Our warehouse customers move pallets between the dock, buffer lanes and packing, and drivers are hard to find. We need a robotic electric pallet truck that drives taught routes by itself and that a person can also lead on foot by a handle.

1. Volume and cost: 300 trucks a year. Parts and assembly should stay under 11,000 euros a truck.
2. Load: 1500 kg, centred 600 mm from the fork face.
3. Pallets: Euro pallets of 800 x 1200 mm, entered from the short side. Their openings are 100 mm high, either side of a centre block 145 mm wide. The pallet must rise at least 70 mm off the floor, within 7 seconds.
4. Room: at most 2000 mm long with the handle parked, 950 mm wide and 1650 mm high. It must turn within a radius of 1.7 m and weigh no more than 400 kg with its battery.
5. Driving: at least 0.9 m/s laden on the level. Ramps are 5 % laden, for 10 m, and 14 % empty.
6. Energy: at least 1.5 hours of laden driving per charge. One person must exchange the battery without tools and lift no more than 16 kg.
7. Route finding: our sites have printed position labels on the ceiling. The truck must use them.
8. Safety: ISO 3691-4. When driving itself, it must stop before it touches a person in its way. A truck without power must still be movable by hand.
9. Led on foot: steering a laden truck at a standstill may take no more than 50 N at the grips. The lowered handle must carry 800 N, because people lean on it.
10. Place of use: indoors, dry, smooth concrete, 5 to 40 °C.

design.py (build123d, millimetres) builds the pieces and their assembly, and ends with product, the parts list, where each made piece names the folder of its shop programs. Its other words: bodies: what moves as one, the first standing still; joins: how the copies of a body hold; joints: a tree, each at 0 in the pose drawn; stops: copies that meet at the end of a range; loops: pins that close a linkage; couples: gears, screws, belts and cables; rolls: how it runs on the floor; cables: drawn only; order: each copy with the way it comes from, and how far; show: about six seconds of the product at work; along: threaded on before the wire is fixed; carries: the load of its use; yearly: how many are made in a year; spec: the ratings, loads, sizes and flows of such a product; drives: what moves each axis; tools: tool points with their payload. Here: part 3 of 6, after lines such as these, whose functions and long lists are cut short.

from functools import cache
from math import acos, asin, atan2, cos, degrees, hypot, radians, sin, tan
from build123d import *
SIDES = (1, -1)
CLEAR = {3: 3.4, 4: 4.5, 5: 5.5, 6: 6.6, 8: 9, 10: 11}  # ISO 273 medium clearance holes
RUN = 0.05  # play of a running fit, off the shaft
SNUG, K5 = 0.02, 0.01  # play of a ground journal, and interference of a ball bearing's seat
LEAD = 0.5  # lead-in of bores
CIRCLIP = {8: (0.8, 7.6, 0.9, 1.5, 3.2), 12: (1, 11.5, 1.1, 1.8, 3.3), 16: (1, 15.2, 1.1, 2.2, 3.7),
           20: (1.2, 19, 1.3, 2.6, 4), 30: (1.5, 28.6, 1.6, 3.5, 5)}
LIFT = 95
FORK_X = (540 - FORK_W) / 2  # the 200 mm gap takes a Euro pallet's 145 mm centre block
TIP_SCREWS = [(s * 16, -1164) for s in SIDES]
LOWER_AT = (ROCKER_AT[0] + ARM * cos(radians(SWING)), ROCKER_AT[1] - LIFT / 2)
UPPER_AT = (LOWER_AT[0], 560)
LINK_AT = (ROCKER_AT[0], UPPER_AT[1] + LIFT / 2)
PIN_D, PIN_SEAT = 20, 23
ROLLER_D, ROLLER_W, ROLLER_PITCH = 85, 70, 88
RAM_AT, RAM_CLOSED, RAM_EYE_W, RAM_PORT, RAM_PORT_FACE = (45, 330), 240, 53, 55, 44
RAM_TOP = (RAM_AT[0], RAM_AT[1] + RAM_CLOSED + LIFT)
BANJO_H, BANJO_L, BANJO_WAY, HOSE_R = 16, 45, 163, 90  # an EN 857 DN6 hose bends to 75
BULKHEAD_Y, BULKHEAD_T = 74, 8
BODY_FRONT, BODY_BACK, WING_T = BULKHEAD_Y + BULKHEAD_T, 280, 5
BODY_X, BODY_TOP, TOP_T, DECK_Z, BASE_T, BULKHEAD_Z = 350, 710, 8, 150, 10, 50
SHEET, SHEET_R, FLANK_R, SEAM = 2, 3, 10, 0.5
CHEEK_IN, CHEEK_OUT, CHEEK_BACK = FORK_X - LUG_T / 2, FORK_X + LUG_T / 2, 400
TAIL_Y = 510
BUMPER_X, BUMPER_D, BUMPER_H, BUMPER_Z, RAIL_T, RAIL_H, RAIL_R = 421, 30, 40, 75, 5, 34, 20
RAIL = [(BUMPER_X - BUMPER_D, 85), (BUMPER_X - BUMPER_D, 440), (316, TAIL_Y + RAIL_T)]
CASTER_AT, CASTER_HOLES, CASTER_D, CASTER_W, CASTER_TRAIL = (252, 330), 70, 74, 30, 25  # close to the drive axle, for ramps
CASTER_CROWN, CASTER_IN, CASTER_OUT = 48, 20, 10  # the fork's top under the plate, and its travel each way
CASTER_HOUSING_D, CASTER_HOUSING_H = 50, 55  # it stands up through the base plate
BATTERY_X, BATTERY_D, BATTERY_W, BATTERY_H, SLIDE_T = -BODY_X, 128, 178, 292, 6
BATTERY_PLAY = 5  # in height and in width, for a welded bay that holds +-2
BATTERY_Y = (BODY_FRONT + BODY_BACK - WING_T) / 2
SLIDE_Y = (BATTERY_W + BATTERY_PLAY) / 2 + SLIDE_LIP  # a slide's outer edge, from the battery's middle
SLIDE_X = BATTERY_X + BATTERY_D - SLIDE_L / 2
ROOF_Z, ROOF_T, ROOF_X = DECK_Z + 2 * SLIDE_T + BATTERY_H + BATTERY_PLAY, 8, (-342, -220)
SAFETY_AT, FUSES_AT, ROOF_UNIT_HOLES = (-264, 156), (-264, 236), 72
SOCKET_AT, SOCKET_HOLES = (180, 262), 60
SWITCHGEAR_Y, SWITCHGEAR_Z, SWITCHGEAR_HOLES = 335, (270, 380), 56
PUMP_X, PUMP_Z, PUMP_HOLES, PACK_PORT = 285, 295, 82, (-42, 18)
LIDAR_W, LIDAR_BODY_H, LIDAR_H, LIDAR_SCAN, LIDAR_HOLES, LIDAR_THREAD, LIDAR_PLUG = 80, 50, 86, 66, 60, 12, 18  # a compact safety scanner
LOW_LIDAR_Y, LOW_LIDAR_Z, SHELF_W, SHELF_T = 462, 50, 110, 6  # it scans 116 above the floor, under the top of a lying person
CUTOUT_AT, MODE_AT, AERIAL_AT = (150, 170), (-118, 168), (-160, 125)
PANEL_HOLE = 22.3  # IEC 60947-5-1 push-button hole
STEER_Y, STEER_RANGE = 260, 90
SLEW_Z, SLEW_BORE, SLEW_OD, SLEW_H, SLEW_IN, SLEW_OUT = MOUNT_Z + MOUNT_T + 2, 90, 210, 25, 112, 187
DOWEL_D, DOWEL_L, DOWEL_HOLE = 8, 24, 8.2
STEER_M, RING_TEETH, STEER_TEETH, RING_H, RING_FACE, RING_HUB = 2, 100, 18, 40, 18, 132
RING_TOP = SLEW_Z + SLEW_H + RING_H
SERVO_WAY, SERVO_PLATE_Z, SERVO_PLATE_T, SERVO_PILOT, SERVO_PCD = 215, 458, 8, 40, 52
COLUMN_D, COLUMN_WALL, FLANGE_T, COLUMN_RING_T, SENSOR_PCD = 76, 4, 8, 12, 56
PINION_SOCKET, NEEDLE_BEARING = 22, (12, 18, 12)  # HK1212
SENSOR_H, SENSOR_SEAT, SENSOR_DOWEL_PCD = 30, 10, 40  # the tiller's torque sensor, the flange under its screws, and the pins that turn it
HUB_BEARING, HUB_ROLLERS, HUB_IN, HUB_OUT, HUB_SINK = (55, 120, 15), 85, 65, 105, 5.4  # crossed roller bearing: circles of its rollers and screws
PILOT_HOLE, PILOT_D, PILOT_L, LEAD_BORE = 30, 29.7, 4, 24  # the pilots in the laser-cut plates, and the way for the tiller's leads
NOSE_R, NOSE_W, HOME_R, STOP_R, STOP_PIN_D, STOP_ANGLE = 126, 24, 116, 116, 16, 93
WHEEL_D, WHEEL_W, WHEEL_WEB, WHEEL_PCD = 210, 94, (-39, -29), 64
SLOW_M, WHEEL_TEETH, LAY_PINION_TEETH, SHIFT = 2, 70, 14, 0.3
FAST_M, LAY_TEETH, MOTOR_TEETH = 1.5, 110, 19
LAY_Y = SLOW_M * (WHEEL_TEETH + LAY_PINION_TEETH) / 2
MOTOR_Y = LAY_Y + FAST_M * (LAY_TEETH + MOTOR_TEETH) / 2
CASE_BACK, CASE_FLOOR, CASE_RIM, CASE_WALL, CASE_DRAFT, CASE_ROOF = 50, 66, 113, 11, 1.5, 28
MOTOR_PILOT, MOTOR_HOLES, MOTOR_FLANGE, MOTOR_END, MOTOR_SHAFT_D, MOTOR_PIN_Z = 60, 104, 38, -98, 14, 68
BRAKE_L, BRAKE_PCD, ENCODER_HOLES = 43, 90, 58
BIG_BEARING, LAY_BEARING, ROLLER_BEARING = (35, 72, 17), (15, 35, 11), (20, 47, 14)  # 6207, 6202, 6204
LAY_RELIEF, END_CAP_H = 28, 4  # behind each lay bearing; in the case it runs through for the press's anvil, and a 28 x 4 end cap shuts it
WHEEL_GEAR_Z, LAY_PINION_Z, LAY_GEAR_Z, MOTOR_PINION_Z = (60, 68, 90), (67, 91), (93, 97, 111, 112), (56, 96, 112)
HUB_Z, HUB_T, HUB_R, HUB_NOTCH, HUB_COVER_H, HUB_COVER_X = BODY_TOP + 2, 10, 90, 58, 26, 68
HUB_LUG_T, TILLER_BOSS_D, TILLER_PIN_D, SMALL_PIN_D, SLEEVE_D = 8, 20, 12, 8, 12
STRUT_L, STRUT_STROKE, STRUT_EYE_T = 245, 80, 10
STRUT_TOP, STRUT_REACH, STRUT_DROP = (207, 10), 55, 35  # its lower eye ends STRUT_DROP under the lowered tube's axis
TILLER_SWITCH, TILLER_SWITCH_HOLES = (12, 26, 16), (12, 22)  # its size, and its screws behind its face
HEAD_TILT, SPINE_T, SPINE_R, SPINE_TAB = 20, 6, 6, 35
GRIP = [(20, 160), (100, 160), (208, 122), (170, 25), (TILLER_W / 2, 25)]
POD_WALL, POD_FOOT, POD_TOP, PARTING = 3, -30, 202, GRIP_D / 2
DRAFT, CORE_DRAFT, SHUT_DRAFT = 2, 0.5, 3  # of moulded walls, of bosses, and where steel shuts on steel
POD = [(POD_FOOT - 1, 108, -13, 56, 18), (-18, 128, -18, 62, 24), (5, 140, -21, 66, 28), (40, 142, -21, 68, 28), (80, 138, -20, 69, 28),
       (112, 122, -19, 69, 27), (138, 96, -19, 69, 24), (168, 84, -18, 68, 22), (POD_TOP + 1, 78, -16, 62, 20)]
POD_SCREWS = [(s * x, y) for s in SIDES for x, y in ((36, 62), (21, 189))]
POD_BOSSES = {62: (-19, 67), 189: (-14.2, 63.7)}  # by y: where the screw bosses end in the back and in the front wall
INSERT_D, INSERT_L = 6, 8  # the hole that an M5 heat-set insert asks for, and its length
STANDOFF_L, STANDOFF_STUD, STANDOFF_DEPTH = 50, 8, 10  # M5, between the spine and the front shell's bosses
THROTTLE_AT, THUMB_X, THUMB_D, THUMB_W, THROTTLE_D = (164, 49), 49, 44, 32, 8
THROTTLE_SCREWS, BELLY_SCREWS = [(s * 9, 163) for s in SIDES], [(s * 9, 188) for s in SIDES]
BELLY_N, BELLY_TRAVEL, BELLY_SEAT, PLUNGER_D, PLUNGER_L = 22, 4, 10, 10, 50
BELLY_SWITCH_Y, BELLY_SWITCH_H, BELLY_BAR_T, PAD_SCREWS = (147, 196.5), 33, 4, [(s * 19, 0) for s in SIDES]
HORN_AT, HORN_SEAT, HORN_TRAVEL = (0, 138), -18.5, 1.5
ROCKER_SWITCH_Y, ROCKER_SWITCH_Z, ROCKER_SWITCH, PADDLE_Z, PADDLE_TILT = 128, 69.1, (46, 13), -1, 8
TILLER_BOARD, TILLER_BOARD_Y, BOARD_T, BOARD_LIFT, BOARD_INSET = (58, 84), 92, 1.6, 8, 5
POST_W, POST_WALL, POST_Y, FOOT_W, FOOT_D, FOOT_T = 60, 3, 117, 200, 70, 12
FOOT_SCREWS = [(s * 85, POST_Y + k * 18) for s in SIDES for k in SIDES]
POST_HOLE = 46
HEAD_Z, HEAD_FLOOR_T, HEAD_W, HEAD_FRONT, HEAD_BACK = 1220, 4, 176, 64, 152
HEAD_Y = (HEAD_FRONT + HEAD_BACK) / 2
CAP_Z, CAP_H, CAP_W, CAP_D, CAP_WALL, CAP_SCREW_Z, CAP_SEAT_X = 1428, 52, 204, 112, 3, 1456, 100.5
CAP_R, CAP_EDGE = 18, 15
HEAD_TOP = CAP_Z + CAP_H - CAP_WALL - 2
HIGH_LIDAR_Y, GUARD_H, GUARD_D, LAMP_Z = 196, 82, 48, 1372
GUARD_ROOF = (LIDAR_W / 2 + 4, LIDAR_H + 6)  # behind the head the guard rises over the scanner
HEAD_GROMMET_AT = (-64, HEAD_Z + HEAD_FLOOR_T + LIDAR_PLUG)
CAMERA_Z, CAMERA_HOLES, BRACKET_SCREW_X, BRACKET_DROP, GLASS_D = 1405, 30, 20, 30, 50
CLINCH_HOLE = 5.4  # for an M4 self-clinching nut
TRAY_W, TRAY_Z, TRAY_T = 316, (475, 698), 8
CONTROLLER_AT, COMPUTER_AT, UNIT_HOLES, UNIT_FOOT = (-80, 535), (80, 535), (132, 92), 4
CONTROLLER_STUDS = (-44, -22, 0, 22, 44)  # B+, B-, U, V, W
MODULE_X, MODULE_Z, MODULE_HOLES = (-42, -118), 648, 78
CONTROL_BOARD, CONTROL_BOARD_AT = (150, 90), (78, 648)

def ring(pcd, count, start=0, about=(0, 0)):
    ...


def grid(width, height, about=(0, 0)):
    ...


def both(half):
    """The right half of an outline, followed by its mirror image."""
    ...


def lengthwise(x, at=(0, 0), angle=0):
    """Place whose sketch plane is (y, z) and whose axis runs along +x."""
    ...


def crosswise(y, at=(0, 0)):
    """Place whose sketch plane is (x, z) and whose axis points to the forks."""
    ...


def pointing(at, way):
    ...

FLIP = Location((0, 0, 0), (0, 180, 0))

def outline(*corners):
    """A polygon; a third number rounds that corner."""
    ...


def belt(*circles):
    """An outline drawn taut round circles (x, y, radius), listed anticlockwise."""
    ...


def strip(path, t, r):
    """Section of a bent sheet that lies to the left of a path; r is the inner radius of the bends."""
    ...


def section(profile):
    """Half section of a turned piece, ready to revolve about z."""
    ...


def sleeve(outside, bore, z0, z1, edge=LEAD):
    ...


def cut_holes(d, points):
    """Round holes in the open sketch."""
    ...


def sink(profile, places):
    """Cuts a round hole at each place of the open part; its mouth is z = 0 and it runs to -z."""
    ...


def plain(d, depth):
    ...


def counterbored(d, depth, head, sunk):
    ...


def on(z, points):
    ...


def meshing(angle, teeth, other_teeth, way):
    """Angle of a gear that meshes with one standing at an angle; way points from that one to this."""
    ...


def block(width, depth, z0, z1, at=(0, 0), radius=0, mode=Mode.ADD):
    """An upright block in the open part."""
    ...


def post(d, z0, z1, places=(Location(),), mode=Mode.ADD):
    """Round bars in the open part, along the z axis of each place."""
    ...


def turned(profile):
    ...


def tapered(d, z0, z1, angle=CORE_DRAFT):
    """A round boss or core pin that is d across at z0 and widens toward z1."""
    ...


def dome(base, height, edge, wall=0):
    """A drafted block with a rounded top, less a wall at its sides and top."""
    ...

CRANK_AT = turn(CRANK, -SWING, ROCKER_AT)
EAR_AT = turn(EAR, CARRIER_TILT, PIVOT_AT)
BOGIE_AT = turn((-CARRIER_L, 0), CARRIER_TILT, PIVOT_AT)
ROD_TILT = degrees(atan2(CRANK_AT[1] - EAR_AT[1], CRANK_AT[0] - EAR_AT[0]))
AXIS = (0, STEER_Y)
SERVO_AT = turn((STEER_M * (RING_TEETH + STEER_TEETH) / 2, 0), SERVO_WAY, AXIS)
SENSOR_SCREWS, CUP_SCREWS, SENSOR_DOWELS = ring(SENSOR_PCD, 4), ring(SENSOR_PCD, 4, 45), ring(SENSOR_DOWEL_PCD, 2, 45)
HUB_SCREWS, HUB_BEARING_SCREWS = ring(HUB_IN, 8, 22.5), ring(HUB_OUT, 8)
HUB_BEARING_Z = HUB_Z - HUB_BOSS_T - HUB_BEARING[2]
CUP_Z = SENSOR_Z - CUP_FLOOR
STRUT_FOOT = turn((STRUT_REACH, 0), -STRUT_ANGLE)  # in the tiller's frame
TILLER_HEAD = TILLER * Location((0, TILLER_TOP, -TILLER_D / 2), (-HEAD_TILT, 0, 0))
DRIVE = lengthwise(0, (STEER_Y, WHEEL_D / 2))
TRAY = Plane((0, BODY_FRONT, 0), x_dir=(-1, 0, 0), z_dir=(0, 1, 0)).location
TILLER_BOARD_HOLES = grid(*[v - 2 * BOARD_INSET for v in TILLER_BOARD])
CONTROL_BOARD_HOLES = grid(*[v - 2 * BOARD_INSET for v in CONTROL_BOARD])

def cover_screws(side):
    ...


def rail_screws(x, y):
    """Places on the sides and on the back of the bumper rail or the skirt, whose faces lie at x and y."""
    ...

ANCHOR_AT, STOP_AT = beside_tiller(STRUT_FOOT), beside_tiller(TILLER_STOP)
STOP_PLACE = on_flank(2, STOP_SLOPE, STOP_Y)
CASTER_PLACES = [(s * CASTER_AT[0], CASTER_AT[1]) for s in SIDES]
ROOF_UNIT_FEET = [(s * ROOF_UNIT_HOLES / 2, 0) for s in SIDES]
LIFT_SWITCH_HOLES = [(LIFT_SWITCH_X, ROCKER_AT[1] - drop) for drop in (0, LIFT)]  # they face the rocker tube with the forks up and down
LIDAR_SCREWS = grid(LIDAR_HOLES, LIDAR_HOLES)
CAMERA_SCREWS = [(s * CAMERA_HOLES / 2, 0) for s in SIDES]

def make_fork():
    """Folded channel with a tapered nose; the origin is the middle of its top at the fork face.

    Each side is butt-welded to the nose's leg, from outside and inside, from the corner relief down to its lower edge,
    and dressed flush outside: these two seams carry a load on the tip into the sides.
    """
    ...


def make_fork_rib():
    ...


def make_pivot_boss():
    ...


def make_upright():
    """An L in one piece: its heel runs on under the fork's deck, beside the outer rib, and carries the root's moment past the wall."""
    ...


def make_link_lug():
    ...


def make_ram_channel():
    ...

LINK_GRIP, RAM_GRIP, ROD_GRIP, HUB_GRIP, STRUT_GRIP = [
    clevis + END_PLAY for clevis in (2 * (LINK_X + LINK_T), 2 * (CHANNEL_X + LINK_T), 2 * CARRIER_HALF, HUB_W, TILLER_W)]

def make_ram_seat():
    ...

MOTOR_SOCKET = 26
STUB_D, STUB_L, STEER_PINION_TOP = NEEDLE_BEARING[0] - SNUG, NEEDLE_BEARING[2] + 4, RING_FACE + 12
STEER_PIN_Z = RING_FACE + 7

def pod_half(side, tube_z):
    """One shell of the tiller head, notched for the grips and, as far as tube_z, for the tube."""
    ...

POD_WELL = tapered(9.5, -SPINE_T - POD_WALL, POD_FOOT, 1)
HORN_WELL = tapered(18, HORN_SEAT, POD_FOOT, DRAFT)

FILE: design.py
def insert_boss(length):
    """A cored boss with a tapered seat for a heat-set insert in its tip; its other end is sunk half a wall deep."""
    floor = length - POD_WALL / 2
    with BuildPart() as boss:
        add(tapered(9.5, 0, length))
        revolve(section([(0, 0), (INSERT_D + 0.1, 0), (INSERT_D - 0.1, INSERT_L + 1), (INSERT_D - 0.25, floor), (0, floor)]), axis=Axis.Z, mode=Mode.SUBTRACT)
    return boss.part


def make_front_shell():
    with BuildPart() as shell:
        add(pod_half(1, 46))
        for x, y in POD_SCREWS:
            with Locations((x, y, STANDOFF_L)):
                add(insert_boss(POD_BOSSES[y][1] - STANDOFF_L))
        with BuildSketch(Plane.YZ):  # open slots drop over the throttle shaft
            add(belt((*THROTTLE_AT, THROTTLE_D / 2 + 0.5), (THROTTLE_AT[0], PARTING - 1, THROTTLE_D / 2 + 1.5)))
        extrude(amount=GRIP[1][0], both=True, mode=Mode.SUBTRACT)
        with BuildSketch(Plane.XZ.offset(-POD_TOP)):
            add(belt((0, BELLY_N, PLUNGER_D / 2 + 1), (0, PARTING - 1, PLUNGER_D / 2 + 1.5)))
        extrude(amount=2 * POD_WALL, both=True, mode=Mode.SUBTRACT)
        block(*ROCKER_SWITCH, 60, 80, (0, ROCKER_SWITCH_Y), mode=Mode.SUBTRACT)
    return shell.part


def make_back_shell():
    with BuildPart() as shell:
        add(pod_half(-1, POD_FOOT))
        for x, y in POD_SCREWS:
            with Locations((x, y)):
                add(tapered(13.5, -SPINE_T, POD_BOSSES[y][0], 1))
                add(POD_WELL, mode=Mode.SUBTRACT)
        sink(plain(CLEAR[5], POD_WALL), on(-SPINE_T, POD_SCREWS))
        with Locations(HORN_AT):  # a flat seat for the horn's button, under the walker's forefingers
            add(tapered(23, HORN_SEAT + POD_WALL, HORN_SEAT + 1, DRAFT))
            add(HORN_WELL, mode=Mode.SUBTRACT)
            add(tapered(12.2, HORN_SEAT - 1, HORN_SEAT + POD_WALL + 1), mode=Mode.SUBTRACT)
    return shell.part


THUMB = (belt((0, 0, THUMB_D / 2), (0, THUMB_D / 2 - 4, 8)), THUMB_W, 6)
THUMB_SEAT = THUMB_W - 8
THUMB_WELL = tapered(8, THUMB_SEAT, THUMB_W, 1)


def make_thumb_wheel():
    with BuildPart() as wheel:
        add(dome(*THUMB))
        add(dome(*THUMB, 2.5), mode=Mode.SUBTRACT)
        add(tapered(12, 0, THUMB_W - 1))
        with BuildSketch():  # the flat of the throttle shaft drives it
            Circle(THROTTLE_D / 2 + 0.3)
            with Locations((0, THROTTLE_D / 2 - 0.7)):
                Rectangle(THROTTLE_D, THROTTLE_D, align=(Align.CENTER, Align.MIN), mode=Mode.SUBTRACT)
        extrude(amount=THUMB_SEAT - 4, taper=0.6, mode=Mode.SUBTRACT)
        add(THUMB_WELL, mode=Mode.SUBTRACT)
        sink(plain(CLEAR[4], 4), on(THUMB_SEAT, [(0, 0)]))
    return wheel.part


BELLY_PAD = (Pos(0, BELLY_N - sum(POD[-1][2:4]) / 2) * RectangleRounded(POD[-1][1], POD[-1][3] - POD[-1][2], POD[-1][4]), 26, 16)


def make_belly_button():
    """Red pad on the end of the tiller head: pressed by the walker's body, it drives the truck away from him."""
    with BuildPart() as pad:
        add(dome(*BELLY_PAD))
        add(dome(*BELLY_PAD, POD_WALL), mode=Mode.SUBTRACT)
        with Locations(*on(BELLY_SEAT, PAD_SCREWS)):
            add(insert_boss(BELLY_PAD[1] - BELLY_SEAT - POD_WALL / 2))
    return pad.part


# ---------------------------------------------------------------- post and sensor head

POST_L = HEAD_Z - BODY_TOP - FOOT_T
SHELL_Z = HEAD_Z + HEAD_FLOOR_T


def make_post():
    with BuildPart() as mast:
        with BuildSketch():
            RectangleRounded(POST_W, POST_W, 2 * POST_WALL)
            RectangleRounded(POST_W - 2 * POST_WALL, POST_W - 2 * POST_WALL, POST_WALL, mode=Mode.SUBTRACT)
        extrude(amount=POST_L)
    return mast.part


def make_post_foot():
    with BuildPart() as foot:
        with BuildSketch():
            RectangleRounded(FOOT_W, FOOT_D, 8)
            cut_holes(POST_HOLE, [(0, 0)])
            cut_holes(CLEAR[8], [(x, y - POST_Y) for x, y in FOOT_SCREWS])
        extrude(amount=FOOT_T)
    return foot.part

def make_head_floor():
    with BuildPart() as floor:
        with BuildSketch():
            add(outline(*both([(HEAD_W / 2, HEAD_FRONT, SHEET_R + SHEET), (HEAD_W / 2, HEAD_BACK + GUARD_D), (LIDAR_W / 2 + 8, HIGH_LIDAR_Y + LIDAR_W / 2 + 2, 10)])))
            cut_holes(POST_HOLE, [(0, POST_Y)])
            cut_holes(CLEAR[5], [(x, HIGH_LIDAR_Y + y) for x, y in LIDAR_SCREWS])
        extrude(amount=HEAD_FLOOR_T)
    return floor.part


def head_sides(z, x=HEAD_W / 2):
    return [pointing((s * x, HEAD_Y, z), (s, 0, 0)) for s in SIDES]


BRACKET_SCREWS = [pointing((s * BRACKET_SCREW_X, HEAD_BACK, CAMERA_Z - BRACKET_DROP), (0, 1, 0)) for s in SIDES]


def make_head_shell():
    with BuildPart() as shell:
        with BuildSketch(Plane.XY.offset(SHELL_Z)):
            add(strip(both([(-HEAD_W / 2, HEAD_BACK), (-HEAD_W / 2, HEAD_FRONT)]), SHEET, SHEET_R))
        extrude(amount=HEAD_TOP - SHELL_Z)
        sink(plain(CLINCH_HOLE, SHEET), head_sides(CAP_SCREW_Z))
        sink(plain(10, SHEET), head_sides(LAMP_Z))
    return shell.part


def make_head_back():
    with BuildPart() as back:
        with BuildSketch():
            with Locations((0, SHELL_Z)):
                Rectangle(HEAD_W - 2 * SHEET, HEAD_TOP - SHELL_Z, align=(Align.CENTER, Align.MIN))
            cut_holes(14, [HEAD_GROMMET_AT])
            with Locations(*[(s * BRACKET_SCREW_X, CAMERA_Z - BRACKET_DROP) for s in SIDES]):
                SlotOverall(10, CLEAR[4], rotation=90, mode=Mode.SUBTRACT)  # the camera is levelled in these
        extrude(amount=SHEET)
    return back.part


def make_lidar_guard():
    with BuildPart() as guard:
        with BuildSketch():
            add(strip(both([(HEAD_W / 2, 0), (HEAD_W / 2, GUARD_H), GUARD_ROOF]), SHEET, SHEET_R))
        extrude(amount=GUARD_D)
        block(2 * HEAD_W, 10, 8, GUARD_D, (0, LIDAR_SCAN), mode=Mode.SUBTRACT)  # the scan plane passes here, over 220 degrees
    return guard.part


def make_camera_bracket():
    back = HEAD_BACK - SHEET - HEAD_Y
    with BuildPart() as bracket:
        with BuildSketch(Plane.YZ):
            add(strip([(back, -BRACKET_DROP - 15), (back, 0), (-24, 0)], SHEET, SHEET_R))
        extrude(amount=32, both=True)
        sink(plain(CLEAR[3], SHEET), on(0, CAMERA_SCREWS))
        sink(plain(12, SHEET), on(0, [(0, 0)]))
        sink(plain(CLINCH_HOLE, SHEET), [pointing((s * BRACKET_SCREW_X, back, -BRACKET_DROP), (0, 1, 0)) for s in SIDES])
    return bracket.part


CAP = (RectangleRounded(CAP_W, CAP_D, CAP_R), CAP_H, CAP_EDGE)
CAP_SCREWS = [pointing((s * (CAP_SEAT_X + 2), 0, CAP_SCREW_Z - CAP_Z), (s, 0, 0)) for s in SIDES]
CAP_SCREW_HOLE = counterbored(4, 2 * CAP_WALL, 8.5, 2)
CAP_WINDOW = [*plain(GLASS_D + 0.4, 3), (GLASS_D - 8, -3), (GLASS_D - 8, -6)]


def make_cap():
    foot, top = CAP_SCREW_Z - CAP_Z - 8, CAP_H - CAP_WALL + 0.5
    with BuildPart() as ribs:  # they back the screws and centre the cap on the head
        for x, y, angle in [(HEAD_W / 2, s * 6, 0) for s in SIDES] + [((HEAD_BACK - HEAD_FRONT) / 2, s * 55, 90) for s in SIDES]:
            with BuildSketch(Plane.XY.offset(top)):
                with PolarLocations(0, 2, start_angle=angle):
                    with Locations((x + 0.1, y)):
                        Rectangle(4 * CAP_WALL + 3, 2, align=(Align.MIN, Align.CENTER))
            extrude(amount=foot - top, taper=0.6)
        add(dome(*CAP, CAP_WALL / 2), mode=Mode.INTERSECT)
    with BuildPart() as cap:
        add(dome(*CAP))
        add(dome(*CAP, CAP_WALL), mode=Mode.SUBTRACT)
        add(ribs.part)
        sink(CAP_SCREW_HOLE, CAP_SCREWS)
        post(GLASS_D + 6, CAP_H - 6, CAP_H - 1)
        sink(CAP_WINDOW, on(CAP_H, [(0, 0)]))  # the camera's window
    return cap.part


# ---------------------------------------------------------------- standard parts

def shank(d, length, top=0):
    return [(0, -length), (d, -length, d / 10), (d, top)]


def hexagon(flats, z0, z1, mode=Mode.ADD):
    with BuildPart() as prism:
        with BuildSketch(Plane.XY.offset(z0)):
            RegularPolygon(flats / 2, 6, major_radius=False)
        extrude(amount=z1 - z0)
    add(prism.part, mode=mode)


@cache
def make_cap_screw(d, length):
    """ISO 4762."""
    head, key = {3: (5.5, 2.5), 4: (7, 3), 5: (8.5, 4), 6: (10, 5), 8: (13, 6), 10: (16, 8)}[d]
    with BuildPart() as screw:
        revolve(section([*shank(d, length), (head, 0), (head, d, d / 10), (0, d)]), axis=Axis.Z)
        hexagon(key, 0.45 * d, d, Mode.SUBTRACT)
    return screw.part


@cache
def make_button_screw(d, length):
    """ISO 7380."""
    head, key = {4: (7.6, 2.5), 6: (10.5, 4), 8: (14, 5)}[d]
    with BuildPart() as screw:
        revolve(section([*shank(d, length), (head, 0), (head, 0.08 * d), (0.85 * head, 0.3 * d), (0.5 * head, 0.55 * d), (0, 0.55 * d)]), axis=Axis.Z)
        hexagon(key, 0.2 * d, d, Mode.SUBTRACT)
    return screw.part


@cache
def make_flat_screw(d, length):
    """ISO 10642."""
    with BuildPart() as screw:
        revolve(section([*shank(d, length, -0.62 * d), (2.24 * d, 0), (0, 0)]), axis=Axis.Z)
        hexagon({4: 2.5, 5: 3, 6: 4, 10: 6}[d], -0.44 * d, 0, Mode.SUBTRACT)
    return screw.part


def make_set_screw(d, length):
    """ISO 4026; its origin is its socket end."""
    with BuildPart() as screw:
        revolve(section([*shank(d, length), (0, 0)]), axis=Axis.Z)
        hexagon(d / 2, -0.6 * d, 0, Mode.SUBTRACT)
    return screw.part


def make_release_screw():
    """ISO 4017 M4 x 30, threaded up to its head."""
    with BuildPart() as screw:
        revolve(section([*shank(4, 30), (0, 0)]), axis=Axis.Z)
        hexagon(7, 0, 2.8)
    return screw.part


def make_insert():
    return turned([(5, -INSERT_L), (INSERT_D, -INSERT_L), (INSERT_D, 0), (5, 0)])


def make_standoff():
    """M5, male and female; its stud points to -z."""
    with BuildPart() as standoff:
        hexagon(8, 0, STANDOFF_L)
        revolve(section([*shank(5, STANDOFF_STUD, -1.2), (4, -1.2), (4, 0), (0, 0)]), axis=Axis.Z)
        sink(plain(5, STANDOFF_DEPTH), on(STANDOFF_L, [(0, 0)]))
    return standoff.part


def make_thin_nut(d, flats, height):
    """ISO 4035."""
    with BuildPart() as nut:
        hexagon(flats, 0, height)
        post(d, 0, height, mode=Mode.SUBTRACT)
    return nut.part


def make_clinch_nut():
    return turned([(4, -0.9), (CLINCH_HOLE, -0.9), (CLINCH_HOLE, 0), (7.9, 0), (7.9, 2), (4, 2)])


def make_dowel(d, length):
    """ISO 2338."""
    return turned([(0, 0), (d, 0, d / 10), (d, length, d / 10), (0, length)])


def make_spring_pin(d, length):
    """ISO 8752, centred on its origin."""
    with BuildPart() as pin:
        revolve(section([(0.6 * d, -length / 2), (d, -length / 2, d / 10), (d, length / 2, d / 10), (0.6 * d, length / 2)]), axis=Axis.Z)
        block(0.6, d, -length, length, (0, -d / 2), mode=Mode.SUBTRACT)
    return pin.part


@cache
def make_circlip(d):
    """DIN 471, sprung into its groove."""
    t, groove, _, width, lug = CIRCLIP[d]
    with BuildPart() as clip:
        with BuildSketch():
            with Locations((0, 0.2 * width)):
                Circle(groove / 2 + 0.8 * width)
            Rectangle(0.3 * d + 1.5 * lug, groove / 2 + lug, align=(Align.CENTER, Align.MAX))
            Circle(groove / 2 + lug, mode=Mode.INTERSECT)
            Circle(groove / 2, mode=Mode.SUBTRACT)
            Rectangle(0.18 * d, d + lug, align=(Align.CENTER, Align.MAX), mode=Mode.SUBTRACT)
        extrude(amount=t)
    return clip.part


def make_bore_circlip():
    """DIN 472, 72 x 2.5."""
    with BuildPart() as clip:
        with BuildSketch():
            Circle(37.5)
            with Locations((0, -1.3)):
                Circle(32.4, mode=Mode.SUBTRACT)
            Rectangle(9.6, 75, align=(Align.CENTER, Align.MAX), mode=Mode.SUBTRACT)
        extrude(amount=2.5)
    return clip.part


@cache
def make_bush(bore, outside, length):
    return turned(sleeve(outside, bore, 0, length, 0.3))


@cache
def make_inner_ring(bore, outside, width):
    return turned([(bore, 0, LEAD), (bore + 0.32 * (outside - bore), 0), (bore + 0.32 * (outside - bore), width), (bore, width, LEAD)])


@cache
def make_outer_ring(bore, outside, width):
    # the balls and the seals, which stand back from the faces, are drawn as one with it
    gap, race = bore + 0.32 * (outside - bore) + 0.1, outside - 0.3 * (outside - bore)
    return turned([(gap, 0.3), (race, 0.3), (race, 0), (outside, 0, LEAD), (outside, width, LEAD), (race, width), (race, width - 0.3), (gap, width - 0.3)])


def make_needle_bearing():
    # the needles and their cage are drawn as one with the cup
    return turned(sleeve(NEEDLE_BEARING[1], NEEDLE_BEARING[0], 0, NEEDLE_BEARING[2]))


def make_shaft_seal():
    """DIN 3760, 40 x 62 x 7."""
    return turned([(43, 0), (62, 0, 0.6), (62, 7, 0.6), (56, 7), (56, 2), (46, 2), (45, 6.5), (43, 6.5), (40, 5), (43, 2)])


def make_end_cap():
    """VK 28 x 4, a steel cup in a rubber skin that grips an H8 bore; its closed face is z = 0 and lies flush with the case."""
    return turned([(0, 0), (LAY_RELIEF, 0, 0.3), (LAY_RELIEF, END_CAP_H, 0.6), (LAY_RELIEF - 3, END_CAP_H), (LAY_RELIEF - 3, 1.5), (0, 1.5)])


def make_grommet(hole, panel):
    """The panel's front is z = 0; the small lip is pushed through."""
    return turned([(hole - 4, 1.5), (hole + 4, 1.5, 0.5), (hole + 4, 0), (hole, 0), (hole, -panel), (hole + 1.4, -panel), (hole - 1, -panel - 2), (hole - 4, -panel - 2)])


def make_key(width, height, length, _):
    with BuildPart() as key:
        with BuildSketch(Plane.YZ):
            SlotOverall(length, width, rotation=90)
        extrude(amount=height)
    return key.part


def make_spacer(bore, outside, length):
    return turned([(bore, 0), (outside, 0), (outside, length), (bore, length)])


# ---------------------------------------------------------------- bought units

def make_load_roller():
    seat, width = ROLLER_BEARING[1] - K5, ROLLER_BEARING[2]
    half = [(40, ROLLER_W / 2 - width), (seat, ROLLER_W / 2 - width), (seat, ROLLER_W / 2, LEAD), (ROLLER_D, ROLLER_W / 2, 3)]
    return turned([*[(d, -z, *c) for d, z, *c in half], *reversed(half)])


def make_drive_wheel():
    low, high = WHEEL_WEB
    with BuildPart() as wheel:
        revolve(section([(40, low), (130, low), (140, -WHEEL_W / 2), (WHEEL_D, -WHEEL_W / 2, 6), (WHEEL_D, WHEEL_W / 2, 6),
                         (152, WHEEL_W / 2), (148, high, 5), (40, high, 1)]), axis=Axis.Z)
        sink(plain(CLEAR[8], high - low), on(high, ring(WHEEL_PCD, 6)))
    return wheel.part


def ram_eye(z):
    post(36, -RAM_EYE_W / 2, RAM_EYE_W / 2, [lengthwise(0, (0, z))])
    post(PIN_D + 0.05, -RAM_EYE_W, RAM_EYE_W, [lengthwise(0, (0, z))], Mode.SUBTRACT)


def make_ram_barrel():
    port = [pointing((0, 0, RAM_PORT), (0, 1, 0))]
    with BuildPart() as barrel:
        revolve(section([(0, 12), (52, 12, 3), (52, RAM_CLOSED - 30, 2), (40.1, RAM_CLOSED - 30), (40.1, 40 + LIFT), (44, 40 + LIFT), (44, 30), (0, 30)]), axis=Axis.Z)
        ram_eye(0)
        post(22, 23, RAM_PORT_FACE, port)
        post(13.2, RAM_PORT_FACE - 12, RAM_PORT_FACE, port, Mode.SUBTRACT)  # G 1/4
        post(6, 0, RAM_PORT_FACE, port, Mode.SUBTRACT)
    return barrel.part


def make_ram_plunger():
    with BuildPart() as plunger:
        revolve(section([(0, 30), (43.5, 30), (43.5, 40), (40, 40), (40, RAM_CLOSED - 22, 2), (30, RAM_CLOSED - 22), (30, RAM_CLOSED - 12), (0, RAM_CLOSED - 12)]), axis=Axis.Z)
        ram_eye(RAM_CLOSED)
    return plunger.part


def make_hose_fitting():
    """Banjo eye with its two bonded seals and, along x, the hose's crimped ferrule."""
    neck = [lengthwise(0, (0, BANJO_H / 2))]
    with BuildPart() as fitting:
        post(22, 0, BANJO_H)
        post(11, 0, 20, neck)
        post(16, 20, BANJO_L, neck)
        post(13.3, 0, BANJO_H, mode=Mode.SUBTRACT)
        post(17, 4, BANJO_H - 4, mode=Mode.SUBTRACT)
        post(6, 0, BANJO_L, neck, Mode.SUBTRACT)
    return fitting.part


def make_banjo_bolt():
    """G 1/4; it is tightened with the hose at rest, so that nothing twists."""
    with BuildPart() as bolt:
        post(13.2, -BANJO_H - 10, 0)
        hexagon(19, 0, 7)
        post(6, -BANJO_H - 10, -4, mode=Mode.SUBTRACT)
        post(5, -7, 7, [lengthwise(0, (0, -BANJO_H / 2))], Mode.SUBTRACT)
    return bolt.part


def make_power_pack():
    """Tank, valve block and motor, stacked upright; the block's front face is y = 0."""
    with BuildPart() as pack:
        block(110, 110, -25, 25, (0, 55), 3)
        with Locations((0, 57)):
            add(turned([(0, -135), (106, -135, 10), (106, -25), (0, -25)]))
        with Locations((8, 62)):
            add(turned([(0, 25), (80, 25), (80, 135), (82, 135), (82, 155, 5), (0, 155)]))
        post(8, 150, 165, on(0, [(-8, 80), (24, 80)]))  # motor terminals
        post(36, 110, 160, [pointing((10, 0, 0), (0, 1, 0))])  # coil of the lowering valve
        post(18, 110, 135, [pointing((-30, 0, 0), (0, 1, 0))])  # relief valve
        sink(plain(13.2, 12), on(25, [PACK_PORT]))  # G 1/4 pressure port
        sink(plain(10, 18), [pointing((s * PUMP_HOLES / 2, 0, 0), (0, -1, 0)) for s in SIDES])
    return pack.part


CASTER_COLLAR = (14, 20)


def make_caster_plate():
    with BuildPart() as plate:
        block(90, 90, -6, 0, radius=8)
        post(CASTER_HOUSING_D, CASTER_IN - CASTER_CROWN, CASTER_HOUSING_H)  # this housing holds the spring
        post(20.1, -CASTER_CROWN, CASTER_COLLAR[0], mode=Mode.SUBTRACT)
        post(30.1, CASTER_COLLAR[0] - CASTER_OUT, CASTER_COLLAR[1] + CASTER_IN + 0.5, mode=Mode.SUBTRACT)
        sink(plain(CLEAR[8], 6), on(0, grid(CASTER_HOLES, CASTER_HOLES)))
    return plate.part


CASTER_DROP = DECK_Z - BASE_T - CASTER_D / 2


def make_caster_fork():
    axle = [lengthwise(0, (CASTER_TRAIL, -CASTER_DROP))]
    with BuildPart() as fork:
        with BuildSketch(Plane.YZ):
            add(belt((-12, -62, 10), (CASTER_TRAIL, -CASTER_DROP, 12), (14, -62, 10)))
        extrude(amount=CASTER_W / 2 + 5, both=True)
        block(CASTER_W + 1, 120, -CASTER_DROP - 20, -58, mode=Mode.SUBTRACT)
        post(58, -58, -CASTER_CROWN)
        post(20, -CASTER_CROWN, CASTER_COLLAR[0])
        post(30, *CASTER_COLLAR)
        post(12, -CASTER_W / 2 - 8, CASTER_W / 2 + 8, axle)
    return fork.part


def make_caster_wheel():
    return turned([(12.1, -CASTER_W / 2), (CASTER_D, -CASTER_W / 2, 3), (CASTER_D, CASTER_W / 2, 3), (12.1, CASTER_W / 2)])


BRAKE_SCREWS, RELEASE_HOLES = ring(BRAKE_PCD, 3), ring(BRAKE_PCD, 2, 90)
ARMATURE = (12, 18)  # from the brake's mounting face
BRAKE_END = MOTOR_END - BRAKE_L
ENCODER_SCREWS = [(s * ENCODER_HOLES / 2, 0) for s in SIDES]


def make_motor_stator():
    with BuildPart() as motor:
        revolve(section([(MOTOR_SHAFT_D + 0.1, MOTOR_END), (120, MOTOR_END, 3), (120, -78), (116, -78), (116, 20), (120, 20), (120, MOTOR_FLANGE),
                         (MOTOR_PILOT - RUN, MOTOR_FLANGE), (MOTOR_PILOT - RUN, CASE_BACK + 4, 1), (MOTOR_SHAFT_D + 0.1, CASE_BACK + 4),
                         (MOTOR_SHAFT_D + 0.1, 25), (71, 25), (71, -80), (MOTOR_SHAFT_D + 0.1, -80)]), axis=Axis.Z)
        block(128, 128, MOTOR_FLANGE, CASE_BACK, radius=12)
        post(MOTOR_SHAFT_D + 0.1, MOTOR_FLANGE, CASE_BACK, mode=Mode.SUBTRACT)
        block(34, 40, -45, 15, (62, 8), 4)  # terminal box
        sink(plain(CLEAR[8], CASE_BACK - MOTOR_FLANGE), on(CASE_BACK, grid(MOTOR_HOLES, MOTOR_HOLES)))
        sink(plain(5, 12), [pointing((x, y, MOTOR_END), (0, 0, -1)) for x, y in BRAKE_SCREWS])
    return motor.part


def make_motor_rotor():
    with BuildPart() as rotor:
        post(MOTOR_SHAFT_D, BRAKE_END + 10, MOTOR_PINION_Z[0] + MOTOR_SOCKET - 3)
        post(70, -79.5, 24.5)
        post(8, BRAKE_END - 8, BRAKE_END + 10)
        sink(plain(4, MOTOR_SHAFT_D), [pointing((MOTOR_SHAFT_D / 2, 0, MOTOR_PIN_Z), (1, 0, 0))])
        block(4, MOTOR_SHAFT_D, BRAKE_END + 10, MOTOR_END - 1, (MOTOR_SHAFT_D / 2 + 0.5, 0), mode=Mode.SUBTRACT)  # the flat drives the brake's hub
    return rotor.part


def make_brake_body():
    """Friction plate, armature and coil, from its mounting face outward."""
    screws = [(-x, y) for x, y in BRAKE_SCREWS]
    with BuildPart() as brake:
        revolve(section([(20, 0), (103, 0), (103, 4), (82, 4), (82, 11.4), (103, 11.4), (103, BRAKE_L, 1), (32, BRAKE_L), (32, 11.4), (80, 11.4), (80, 4), (20, 4)]), axis=Axis.Z)
        post(9, 4, 11.4, on(0, screws))  # the screws clamp through these sleeves
        sink(plain(CLEAR[5], BRAKE_L), on(BRAKE_L, screws))
        sink(plain(3, 8), on(BRAKE_L, ENCODER_SCREWS))
        # to push a dead truck, the battery is pulled out and the two release screws from under it are run in here: they draw the armature back
        sink([*plain(CLEAR[4], BRAKE_L - ARMATURE[1]), (4, ARMATURE[1] - BRAKE_L), (4, ARMATURE[0] - BRAKE_L)], on(BRAKE_L, RELEASE_HOLES))
    return brake.part


def make_brake_disc():
    with BuildPart() as disc:
        post(78, 4.1, 11.3)
        post(30, 11.3, 28)
        with BuildSketch():
            Circle(MOTOR_SHAFT_D / 2)
            with Locations((1.5 - MOTOR_SHAFT_D / 2, 0)):
                Rectangle(4, MOTOR_SHAFT_D, align=(Align.MAX, Align.CENTER), mode=Mode.SUBTRACT)
        extrude(amount=28, mode=Mode.SUBTRACT)
    return disc.part


def make_encoder():
    with BuildPart() as encoder:
        with BuildSketch():
            add(belt((0, 0, 22), (ENCODER_HOLES / 2, 0, 5), (0, 0, 22), (-ENCODER_HOLES / 2, 0, 5)))
        extrude(amount=3)
        post(44, 3, 13)
        post(21, 0, 10, mode=Mode.SUBTRACT)
        sink(plain(CLEAR[3], 3), on(3, ENCODER_SCREWS))
    return encoder.part


def make_slew_outer():
    with BuildPart() as outer:
        revolve(section([(148, 0), (SLEW_OD, 0, 1), (SLEW_OD, SLEW_H, 1), (148, SLEW_H), (148, 19.5), (162, 12.5), (148, 5.5)]), axis=Axis.Z)
        sink(counterbored(8, SLEW_H, 14, 8.6), [pointing((x, y, 0), (0, 0, -1)) for x, y in ring(SLEW_OUT, 12, 15)])
    return outer.part


def make_slew_inner():
    with BuildPart() as inner:  # the crossed rollers are drawn as a ridge
        revolve(section([(SLEW_BORE, 0, 1), (147.5, 0), (147.5, 5.5), (161.5, 12.5), (147.5, 19.5), (147.5, SLEW_H), (SLEW_BORE, SLEW_H, 1)]), axis=Axis.Z)
        sink(plain(CLEAR[8], SLEW_H), on(SLEW_H, ring(SLEW_IN, 12)))
    return inner.part


SERVO_Z, STEER_PINION_Z = SERVO_PLATE_Z + SERVO_PLATE_T, RING_TOP - RING_FACE - 1


def make_servo_case():
    with BuildPart() as servo:
        revolve(section([(MOTOR_SHAFT_D + 0.1, -4), (SERVO_PILOT, -4, LEAD), (SERVO_PILOT, 0), (62, 0), (62, 62), (0, 62), (0, 30), (MOTOR_SHAFT_D + 0.1, 30)]), axis=Axis.Z)
        block(60, 60, 62, 150, radius=8)
        post(56, 150, 176)  # absolute encoder
        block(24, 14, 126, 146, (0, -37), 3)  # plug
        sink(plain(5, 10), [pointing((x, y, 0), (0, 0, -1)) for x, y in ring(SERVO_PCD, 4, SERVO_WAY + 45)])
    return servo.part


def make_servo_shaft():
    with BuildPart() as shaft:
        post(MOTOR_SHAFT_D, STEER_PINION_Z + STEER_PINION_TOP - PINION_SOCKET - SERVO_Z + 2, 29.9)
        sink(plain(5, MOTOR_SHAFT_D), [pointing((MOTOR_SHAFT_D / 2, 0, STEER_PINION_Z + STEER_PIN_Z - SERVO_Z), (1, 0, 0))])
    return shaft.part


def make_torque_sensor():
    """The screws that hold it in the column head are sunk in its lower flange; two pins stand in its upper one."""
    with BuildPart() as sensor:
        revolve(section(sleeve(COLUMN_D, LEAD_BORE, 0, SENSOR_H)), axis=Axis.Z)
        sink(counterbored(8, SENSOR_H, 14, SENSOR_H - SENSOR_SEAT), on(SENSOR_H, SENSOR_SCREWS))
        sink(plain(DOWEL_D, DOWEL_L / 2), on(SENSOR_H, SENSOR_DOWELS))
    return sensor.part


def hub_track(d):
    """The rollers' V, upward, on a ring's face of a diameter."""
    middle = HUB_BEARING[2] / 2
    return [(d, 0), (d, middle - 4), (d + 8, middle), (d, middle + 4), (d, 2 * middle)]


def make_hub_bearing_outer():
    _, outside, width = HUB_BEARING
    with BuildPart() as outer:
        revolve(section([(outside, 0, 0.8), (outside, width, 0.8), *reversed(hub_track(HUB_ROLLERS + 0.25))]), axis=Axis.Z)
        sink(counterbored(5, width, 9.5, HUB_SINK), on(width, HUB_BEARING_SCREWS))
    return outer.part


def make_hub_bearing_inner():
    bore, _, width = HUB_BEARING
    with BuildPart() as inner:  # the crossed rollers are drawn as a ridge
        revolve(section([(bore, 0, 0.8), *hub_track(HUB_ROLLERS - 0.25), (bore, width, 0.8)]), axis=Axis.Z)
        sink(plain(5, width), on(width, HUB_SCREWS))
    return inner.part


def strut_eye():
    post(16, -STRUT_EYE_T / 2, STRUT_EYE_T / 2)
    block(15, STRUT_EYE_T, -STRUT_EYE_T / 2, STRUT_EYE_T / 2, (13.5, 0))
    post(SMALL_PIN_D + 0.1, -STRUT_EYE_T, STRUT_EYE_T, mode=Mode.SUBTRACT)


def make_strut_tube():
    with BuildPart() as tube:
        strut_eye()
        with Locations(Rotation(0, 90, 0)):
            add(turned([(0, 20), (18, 20, 3), (18, 142, 1.5), (8.1, 142), (8.1, 26), (0, 26)]))
    return tube.part


def make_strut_rod():
    with BuildPart() as rod:
        strut_eye()
        post(8, 20, STRUT_L - STRUT_STROKE - 26, [Rotation(0, 90, 0)])
    return rod.part


def make_battery():
    """Its outer face is x = 0, its underside z = 0."""
    socket_z = SOCKET_AT[1] - DECK_Z - SLIDE_T
    with BuildPart() as battery:
        block(BATTERY_D, BATTERY_W, 0, BATTERY_H, (BATTERY_D / 2, 0), 6)
        chamfer(battery.edges().filter_by(Plane.XY), 3)
        block(70, 110, 34, 84, mode=Mode.SUBTRACT)  # it is pulled by the bar in this pocket, low enough not to tip it
        post(10, -55, 55, [crosswise(0, (6, 59))])
        block(60, 110, BATTERY_H - 70, BATTERY_H - 36, mode=Mode.SUBTRACT)  # it is carried by the lip of this one
        block(24, 110, BATTERY_H - 36, BATTERY_H - 16, (18, 0), mode=Mode.SUBTRACT)
        block(42, 38, socket_z - 11, socket_z + 11, (BATTERY_D, SOCKET_AT[0] - BATTERY_Y), mode=Mode.SUBTRACT)
    return battery.part


def footed(width, height, top, holes, foot=UNIT_FOOT):
    """The mounting foot of a unit that two or four M5 screws hold."""
    block(width, height, 0, foot, radius=3)
    block(*top[:2], foot, top[2], radius=3)
    sink(plain(CLEAR[5], foot), on(foot, holes))


def make_battery_socket():
    """Its frame stops the battery; the tongue floats in it, and its taper finds the battery's pocket from 6 mm aside."""
    with BuildPart() as socket:
        footed(SOCKET_HOLES + 14, 32, (44, 32, 26.5), [(s * SOCKET_HOLES / 2, 0) for s in SIDES])
        block(36, 20, 26.5, 46)
        chamfer(socket.edges().group_by(Axis.Z)[-1], BATTERY_PLAY)
    return socket.part


SWITCHGEAR_FEET = [(s * SWITCHGEAR_HOLES / 2, 0) for s in SIDES]


def make_contactor():
    with BuildPart() as contactor:
        footed(70, 44, (42, 44, 62), SWITCHGEAR_FEET)
        post(8, 22, 34, [pointing((s * 11, 0, 46), (0, 1, 0)) for s in SIDES])  # M8 studs
    return contactor.part


def make_fuse_holder():
    with BuildPart() as holder:
        footed(70, 80, (32, 80, 30), SWITCHGEAR_FEET)
    return holder.part


def make_safety_controller():
    with BuildPart() as controller:
        footed(ROOF_UNIT_HOLES + 12, 96, (60, 96, 45), ROOF_UNIT_FEET)
    return controller.part


def make_branch_fuses():
    with BuildPart() as holder:
        footed(ROOF_UNIT_HOLES + 12, 56, (48, 56, 30), ROOF_UNIT_FEET)
    return holder.part


def make_horn():
    with BuildPart() as horn:
        footed(70, 24, (20, 24, 14), SWITCHGEAR_FEET)
        revolve(section([(0, 14), (44, 14, 3), (44, 44, 4), (0, 44)]), axis=Axis.Z)
    return horn.part


def make_traction_controller():
    with BuildPart() as controller:
        footed(150, 112, (118, 108, 42), grid(*UNIT_HOLES))
        post(12, 42, 50, on(0, [(x, -34) for x in CONTROLLER_STUDS]))
        block(44, 18, 42, 52, (0, 34), 2)
    return controller.part


def make_computer():
    with BuildPart() as computer:
        footed(146, 106, (116, 102, 40), grid(*UNIT_HOLES))
        for x in range(-48, 49, 12):
            block(5, 110, 34, 40, (x, 0), mode=Mode.SUBTRACT)
    return computer.part


def make_module():
    with BuildPart() as module:
        footed(64, 90, (60, 64, 24), [(0, s * MODULE_HOLES / 2) for s in SIDES])
    return module.part


def make_lidar():
    with BuildPart() as lidar:
        block(LIDAR_W, LIDAR_W, 0, LIDAR_BODY_H, radius=6)
        revolve(section([(0, LIDAR_BODY_H), (LIDAR_W - 12, LIDAR_BODY_H), (LIDAR_W - 4, LIDAR_H, 3), (0, LIDAR_H)]), axis=Axis.Z)
        sink(plain(5, LIDAR_THREAD), [pointing((x, y, 0), (0, 0, -1)) for x, y in LIDAR_SCREWS])
    return lidar.part


def make_camera():
    with BuildPart() as camera:
        block(44, 44, 0, 32, radius=4)
        revolve(section([(0, 32), (24, 32), (24, 44), (32, 48), (32, 62), (26, 62), (0, 60)]), axis=Axis.Z)
        sink(plain(3, 8), [pointing((x, y, 0), (0, 0, -1)) for x, y in CAMERA_SCREWS])
    return camera.part


def make_tip_sensor():
    with BuildPart() as sensor:
        block(44, 62, -22, 0, (0, -19), 3)
        post(12, 49, 51, [pointing((s * 10, 0, -11), (0, -1, 0)) for s in SIDES], Mode.SUBTRACT)
        sink(plain(4, 9), on(0, [(x, 0) for x, _ in TIP_SCREWS]))
    return sensor.part


def make_proximity_switch():
    """M12 x 1; its sensing face is z = 0."""
    return turned([(0, -45), (10, -45), (10, -38), (12, -38), (12, 0, LEAD), (0, 0)])


def make_tiller_switch():
    """Its origin is the middle of its sensing face, which looks along +y."""
    width, length, height = TILLER_SWITCH
    with BuildPart() as switch:
        block(width, length, -height / 2, height / 2, (0, -length / 2), 1)
        sink(plain(CLEAR[3], width), [lengthwise(width / 2, (-back, 0)) for back in TILLER_SWITCH_HOLES])
    return switch.part


def make_bumper():
    with BuildPart() as bumper:
        with BuildSketch():
            add(strip(both(RAIL)[::-1], BUMPER_D, RAIL_R + RAIL_T))
        extrude(amount=BUMPER_H / 2, both=True)
        fillet(bumper.edges().filter_by(Plane.XY).filter_by(lambda e: e.length > BUMPER_D + 1 and (abs(e.center().X) > BUMPER_X - 1 or e.center().Y > TAIL_Y + BUMPER_D or abs(e.center().X) + e.center().Y > sum(RAIL[1]) + BUMPER_D)), 10)
    return bumper.part


def make_button_body():
    """22 mm push button with its contact blocks; the panel's front is z = 0."""
    with BuildPart() as body:
        revolve(section([(0, -47), (21, -47), (21, -18), (22, -18), (22, 0), (29.5, 0), (29.5, 11, 1), (18.3, 11), (18.3, 4), (0, 4)]), axis=Axis.Z)
    return body.part


def make_button_nut():
    with BuildPart() as nut:
        revolve(section(sleeve(29, 22, -6, 0, 0.3)), axis=Axis.Z)
        post(3, -6, 0, on(0, ring(29, 8)), Mode.SUBTRACT)
    return nut.part


def make_mushroom():
    with BuildPart() as head:
        post(40, 20, 36)
        fillet(head.edges().group_by(Axis.Z)[-1], 9)
        post(18, 9, 20)
    return head.part


def make_button_lens():
    return turned([(0, 7), (18, 7), (18, 14), (26, 14), (26, 22, 2), (0, 22)])


def make_key_barrel():
    """The barrel of the key switch, with the key in it."""
    with BuildPart() as barrel:
        post(18, 4.1, 12)
        block(8, 2, 12, 20)
        post(22, -1, 1, [crosswise(0, (0, 29))])
        post(5, -1, 1, [crosswise(0, (0, 34))], Mode.SUBTRACT)
    return barrel.part


def make_battery_gauge():
    return turned([(0, -47), (21, -47), (21, -18), (22, -18), (22, 0), (29.5, 0), (29.5, 5, 1), (0, 5)])


def make_horn_button():
    """12 mm push button; the panel's front is z = 0."""
    return turned([(0, -18), (10, -18), (10, -12), (12, -12), (12, 0), (17, 0), (17, 2, LEAD), (9.2, 2), (9.2, -3), (0, -3)])


def make_horn_cap():
    return turned([(0, HORN_TRAVEL - 3), (9, HORN_TRAVEL - 3), (9, 4.5, 1), (0, 4.5)])


def make_stop_guard():
    with BuildPart() as guard:
        revolve(section([(PANEL_HOLE, 0), (62, 0), (66, 32), (61, 32), (57, 2), (PANEL_HOLE, 2)]), axis=Axis.Z)
        block(80, 26, 14, 40, mode=Mode.SUBTRACT)
    return guard.part


def make_aerial():
    return turned([(0, -TOP_T), (10, -TOP_T), (10, 0), (22, 0), (18, 36, 4), (0, 36)])


def make_lamp():
    with BuildPart() as lamp:
        block(42, 62, 0, 6, radius=5)
        fillet(lamp.edges().group_by(Axis.Z)[-1], 3)
    return lamp.part


def make_thumb_screw():
    with BuildPart() as screw:
        revolve(section([*shank(6, 10), (14, 0), (14, 8), (32, 10), (32, 20, 2), (0, 20)]), axis=Axis.Z)
        post(9, 9, 20, on(0, ring(36, 6)), Mode.SUBTRACT)
    return screw.part


def make_throttle():
    with BuildPart() as throttle:
        block(36, 32, BELLY_SWITCH_H, THROTTLE_AT[1] + 11, (0, THROTTLE_AT[0] - 1), 3)
        post(THROTTLE_D + 0.1, -18, 18, [lengthwise(0, THROTTLE_AT)], Mode.SUBTRACT)
        post(14.1, -6.1, 6.1, [lengthwise(0, THROTTLE_AT)], Mode.SUBTRACT)
        sink(plain(4, 8), [pointing((x, y, BELLY_SWITCH_H), (0, 0, -1)) for x, y in THROTTLE_SCREWS])
    return throttle.part


THROTTLE_HALF = THUMB_X + THUMB_SEAT - 4


def make_throttle_shaft():
    with BuildPart() as shaft:
        post(THROTTLE_D, -THROTTLE_HALF, THROTTLE_HALF)
        post(14, -6, 6)
        for end in (Location(), FLIP):
            with Locations(end):
                block(THROTTLE_D, 2, THUMB_X, THROTTLE_HALF, (0, THROTTLE_D / 2), mode=Mode.SUBTRACT)
        sink(plain(4, 9), [end * Location((0, 0, THROTTLE_HALF)) for end in (Location(), FLIP)])
    return shaft.part


def plunger_section(play=0):
    """A round with a flat, which keeps the pad square."""
    with BuildSketch() as flat:
        Circle(PLUNGER_D / 2 + play)
        with Locations((0, PLUNGER_D / 2 - 1.5 + play)):
            Rectangle(PLUNGER_D, PLUNGER_D, align=(Align.CENTER, Align.MIN), mode=Mode.SUBTRACT)
    return flat.sketch

BELLY_SEATED = Location((0, POD_TOP + BELLY_TRAVEL, BELLY_N), (-90, 0, 0))  # the pad's rim, in the head's frame


def make_belly_switch():
    """It guides its plunger over 40 mm, so that a push on the pad's corner doesn't cock it; the throttle sits on it."""
    foot, top = BELLY_SWITCH_Y
    with BuildPart() as switch:
        block(26, top - foot, 0, BELLY_SWITCH_H, (0, (foot + top) / 2), 2)
        with BuildSketch(Plane(BELLY_SEATED)):
            add(plunger_section(RUN))
        extrude(amount=-PLUNGER_L - BELLY_TRAVEL - 1, mode=Mode.SUBTRACT)  # the pad lands on the shells first
        sink(plain(4, 8), [pointing((x, y, 0), (0, 0, -1)) for x, y in BELLY_SCREWS])
        sink(plain(CLEAR[4], BELLY_SWITCH_H), on(BELLY_SWITCH_H, THROTTLE_SCREWS))
    return switch.part


def make_belly_plunger():
    with BuildPart() as plunger:
        with BuildSketch(Plane.XY.offset(-PLUNGER_L)):
            add(plunger_section())
        extrude(amount=PLUNGER_L + BELLY_SEAT)
        block(48, PLUNGER_D + 1, BELLY_SEAT - BELLY_BAR_T, BELLY_SEAT, radius=4)
        sink(plain(CLEAR[5], BELLY_BAR_T), on(BELLY_SEAT, PAD_SCREWS))
    return plunger.part


def make_rocker_switch():
    width, height = ROCKER_SWITCH
    with BuildPart() as switch:
        block(width - 0.2, height - 0.2, -18, 0)
        block(width + 4, height + 3, 0, 2, radius=2)
        with BuildSketch(Plane.XZ):  # snap barbs
            add(outline(*both([(width / 2 - 1, -10), (width / 2 + 0.5, -POD_WALL - 0.8)])))
        extrude(amount=height / 2 - 1, both=True)
        block(width - 3, height - 2.8, PADDLE_Z - 3, 2, mode=Mode.SUBTRACT)
        post(3, 0.5 - height / 2, height / 2 - 0.5, [crosswise(0, (0, PADDLE_Z))], Mode.SUBTRACT)
    return switch.part


def make_rocker_paddle():
    width, height = ROCKER_SWITCH
    with BuildPart() as paddle:
        with BuildSketch(Plane.XZ):
            add(outline(*both([(3, PADDLE_Z - 2.2), (width / 2 - 2.5, PADDLE_Z), (width / 2 - 2.5, 6), (2, 3.5)])))
        extrude(amount=height / 2 - 1.5, both=True)
        post(2.9, 0.6 - height / 2, height / 2 - 0.6, [crosswise(0, (0, PADDLE_Z))])
    return paddle.part


# ---------------------------------------------------------------- assembly

def up(z, at=(0, 0), angle=0):
    return Location((*at, z), angle)


def down(z, at=(0, 0)):
    return up(z, at) * FLIP


def facing(side, x, at):
    """Place at a distance x to one side, with its axis pointing to that side."""
    return lengthwise(side * x, at) * (Location() if side > 0 else FLIP)


def astride(x, t):
    """Where two plates of thickness t start, whose inner faces lie x to each side of the middle."""
    return x, -x - t


def clip_of(d, grip):
    """Place of a headed pin's circlip."""
    return up(-grip - CIRCLIP[d][0])


FORKS = [Location((s * FORK_X, 0, 0)) for s in SIDES]
ROLLERS = [f * lengthwise(0, (BOGIE_AT[0] + k * ROLLER_PITCH / 2, BOGIE_AT[1])) for f in FORKS for k in SIDES]
ROLLER_SEATS = [r * end * up(ROLLER_W / 2 - ROLLER_BEARING[2]) for r in ROLLERS for end in (Location(), FLIP)]
RODS = [f * Location((0, *EAR_AT), (ROD_TILT - 90, 0, 0)) for f in FORKS]
LINK_PINS = [f * facing(s * head, LINK_GRIP / 2, at) for s, f in zip(SIDES, FORKS)
             for at, head in ((LINK_AT, -1), (UPPER_AT, 1), (LOWER_AT, 1), (CRANK_AT, -1))]
ROD_PINS = [f * facing(s, ROD_GRIP / 2, EAR_AT) for s, f in zip(SIDES, FORKS)]
RAM_PINS = [lengthwise(RAM_GRIP / 2, at) for at in (RAM_AT, RAM_TOP)]
RAM = Location((0, *RAM_AT))
PACK = Location((PUMP_X, BODY_FRONT, PUMP_Z))
RAM_PORT_PLACE = Location((0, RAM_PORT_FACE, RAM_PORT), (-90, 0, 0))
PORTS = [RAM * RAM_PORT_PLACE, PACK * up(25, PACK_PORT, BANJO_WAY)]
CASTERS = [up(DECK_Z - BASE_T, at) for at in CASTER_PLACES]
COVER_SCREWS = cover_screws(1) + cover_screws(-1)
SIDE_RAIL_SCREWS, BACK_RAIL_SCREWS = rail_screws(RAIL[0][0], RAIL[-1][1])
SWITCHGEAR = [facing(s, CHEEK_OUT, (SWITCHGEAR_Y, z)) for s in SIDES for z in SWITCHGEAR_Z]
SOCKET = facing(-1, CHEEK_OUT, SOCKET_AT)
SLIDES = [up(z, (SLIDE_X, BATTERY_Y), angle) * up(0, (0, -SLIDE_Y)) * side for z, side in ((DECK_Z, Location()), (ROOF_Z, FLIP)) for angle in (0, 180)]
BUTTONS = [STOP_PLACE * up(2), up(BODY_TOP, CUTOUT_AT), up(BODY_TOP, MODE_AT)]
LIDARS = [up(LOW_LIDAR_Z, (0, LOW_LIDAR_Y)), up(SHELL_Z, (0, HIGH_LIDAR_Y))]
LIFT_SWITCHES = [crosswise(BULKHEAD_Y - 3.5, at) for at in LIFT_SWITCH_HOLES]
HOME_SWITCH = up(RING_TOP - 2, (0, STEER_Y + HOME_R))
LAY_ANGLE = meshing(90, WHEEL_TEETH, LAY_PINION_TEETH, 90)
AXLE, LAY, MOTOR = DRIVE * up(0, angle=90), DRIVE * up(0, (0, LAY_Y), LAY_ANGLE), DRIVE * up(0, (0, MOTOR_Y))
ROTOR = MOTOR * up(0, angle=meshing(LAY_ANGLE, LAY_TEETH, MOTOR_TEETH, 90))
LAY_SEATS = [LAY * up(z) for z in (CASE_FLOOR - LAY_BEARING[2], CASE_RIM)]
PINION = up(STEER_PINION_Z, SERVO_AT, meshing(0, RING_TEETH, STEER_TEETH, SERVO_WAY))
CUP, HUB_BEARING_PLACE, HUB_TOP = [up(z, AXIS) for z in (CUP_Z, HUB_BEARING_Z, HUB_Z + HUB_T)]
LUG_PINS = [lengthwise(HUB_GRIP / 2, at) for at in (STOP_AT, ANCHOR_AT)]
STRUT_TILT = degrees(atan2(STRUT_FOOT[1] - STRUT_TOP[1], STRUT_FOOT[0] - STRUT_TOP[0]))
SLEEVE_X, SLEEVE_L, ANCHOR_SLEEVE_L = STRUT_EYE_T / 2 + 0.2, 22, 25
BELLY_PLACE, HORN_PLACE = TILLER_HEAD * BELLY_SEATED, TILLER_HEAD * down(HORN_SEAT, HORN_AT)
ROCKER_PLACE = TILLER_HEAD * up(ROCKER_SWITCH_Z, (0, ROCKER_SWITCH_Y))
BOARDS = [(TRAY * up(TRAY_T, CONTROL_BOARD_AT), CONTROL_BOARD_HOLES), (TILLER_HEAD * up(0, (0, TILLER_BOARD_Y)), TILLER_BOARD_HOLES)]
BOARD_POSTS = [place * up(0, p) for place, holes in BOARDS for p in holes]

if __name__ == "__main__":
    fork, rib, boss, upright, lug, channel, seat = make_fork(), make_fork_rib(), make_pivot_boss(), make_upright(), make_link_lug(), make_ram_channel(), make_ram_seat()
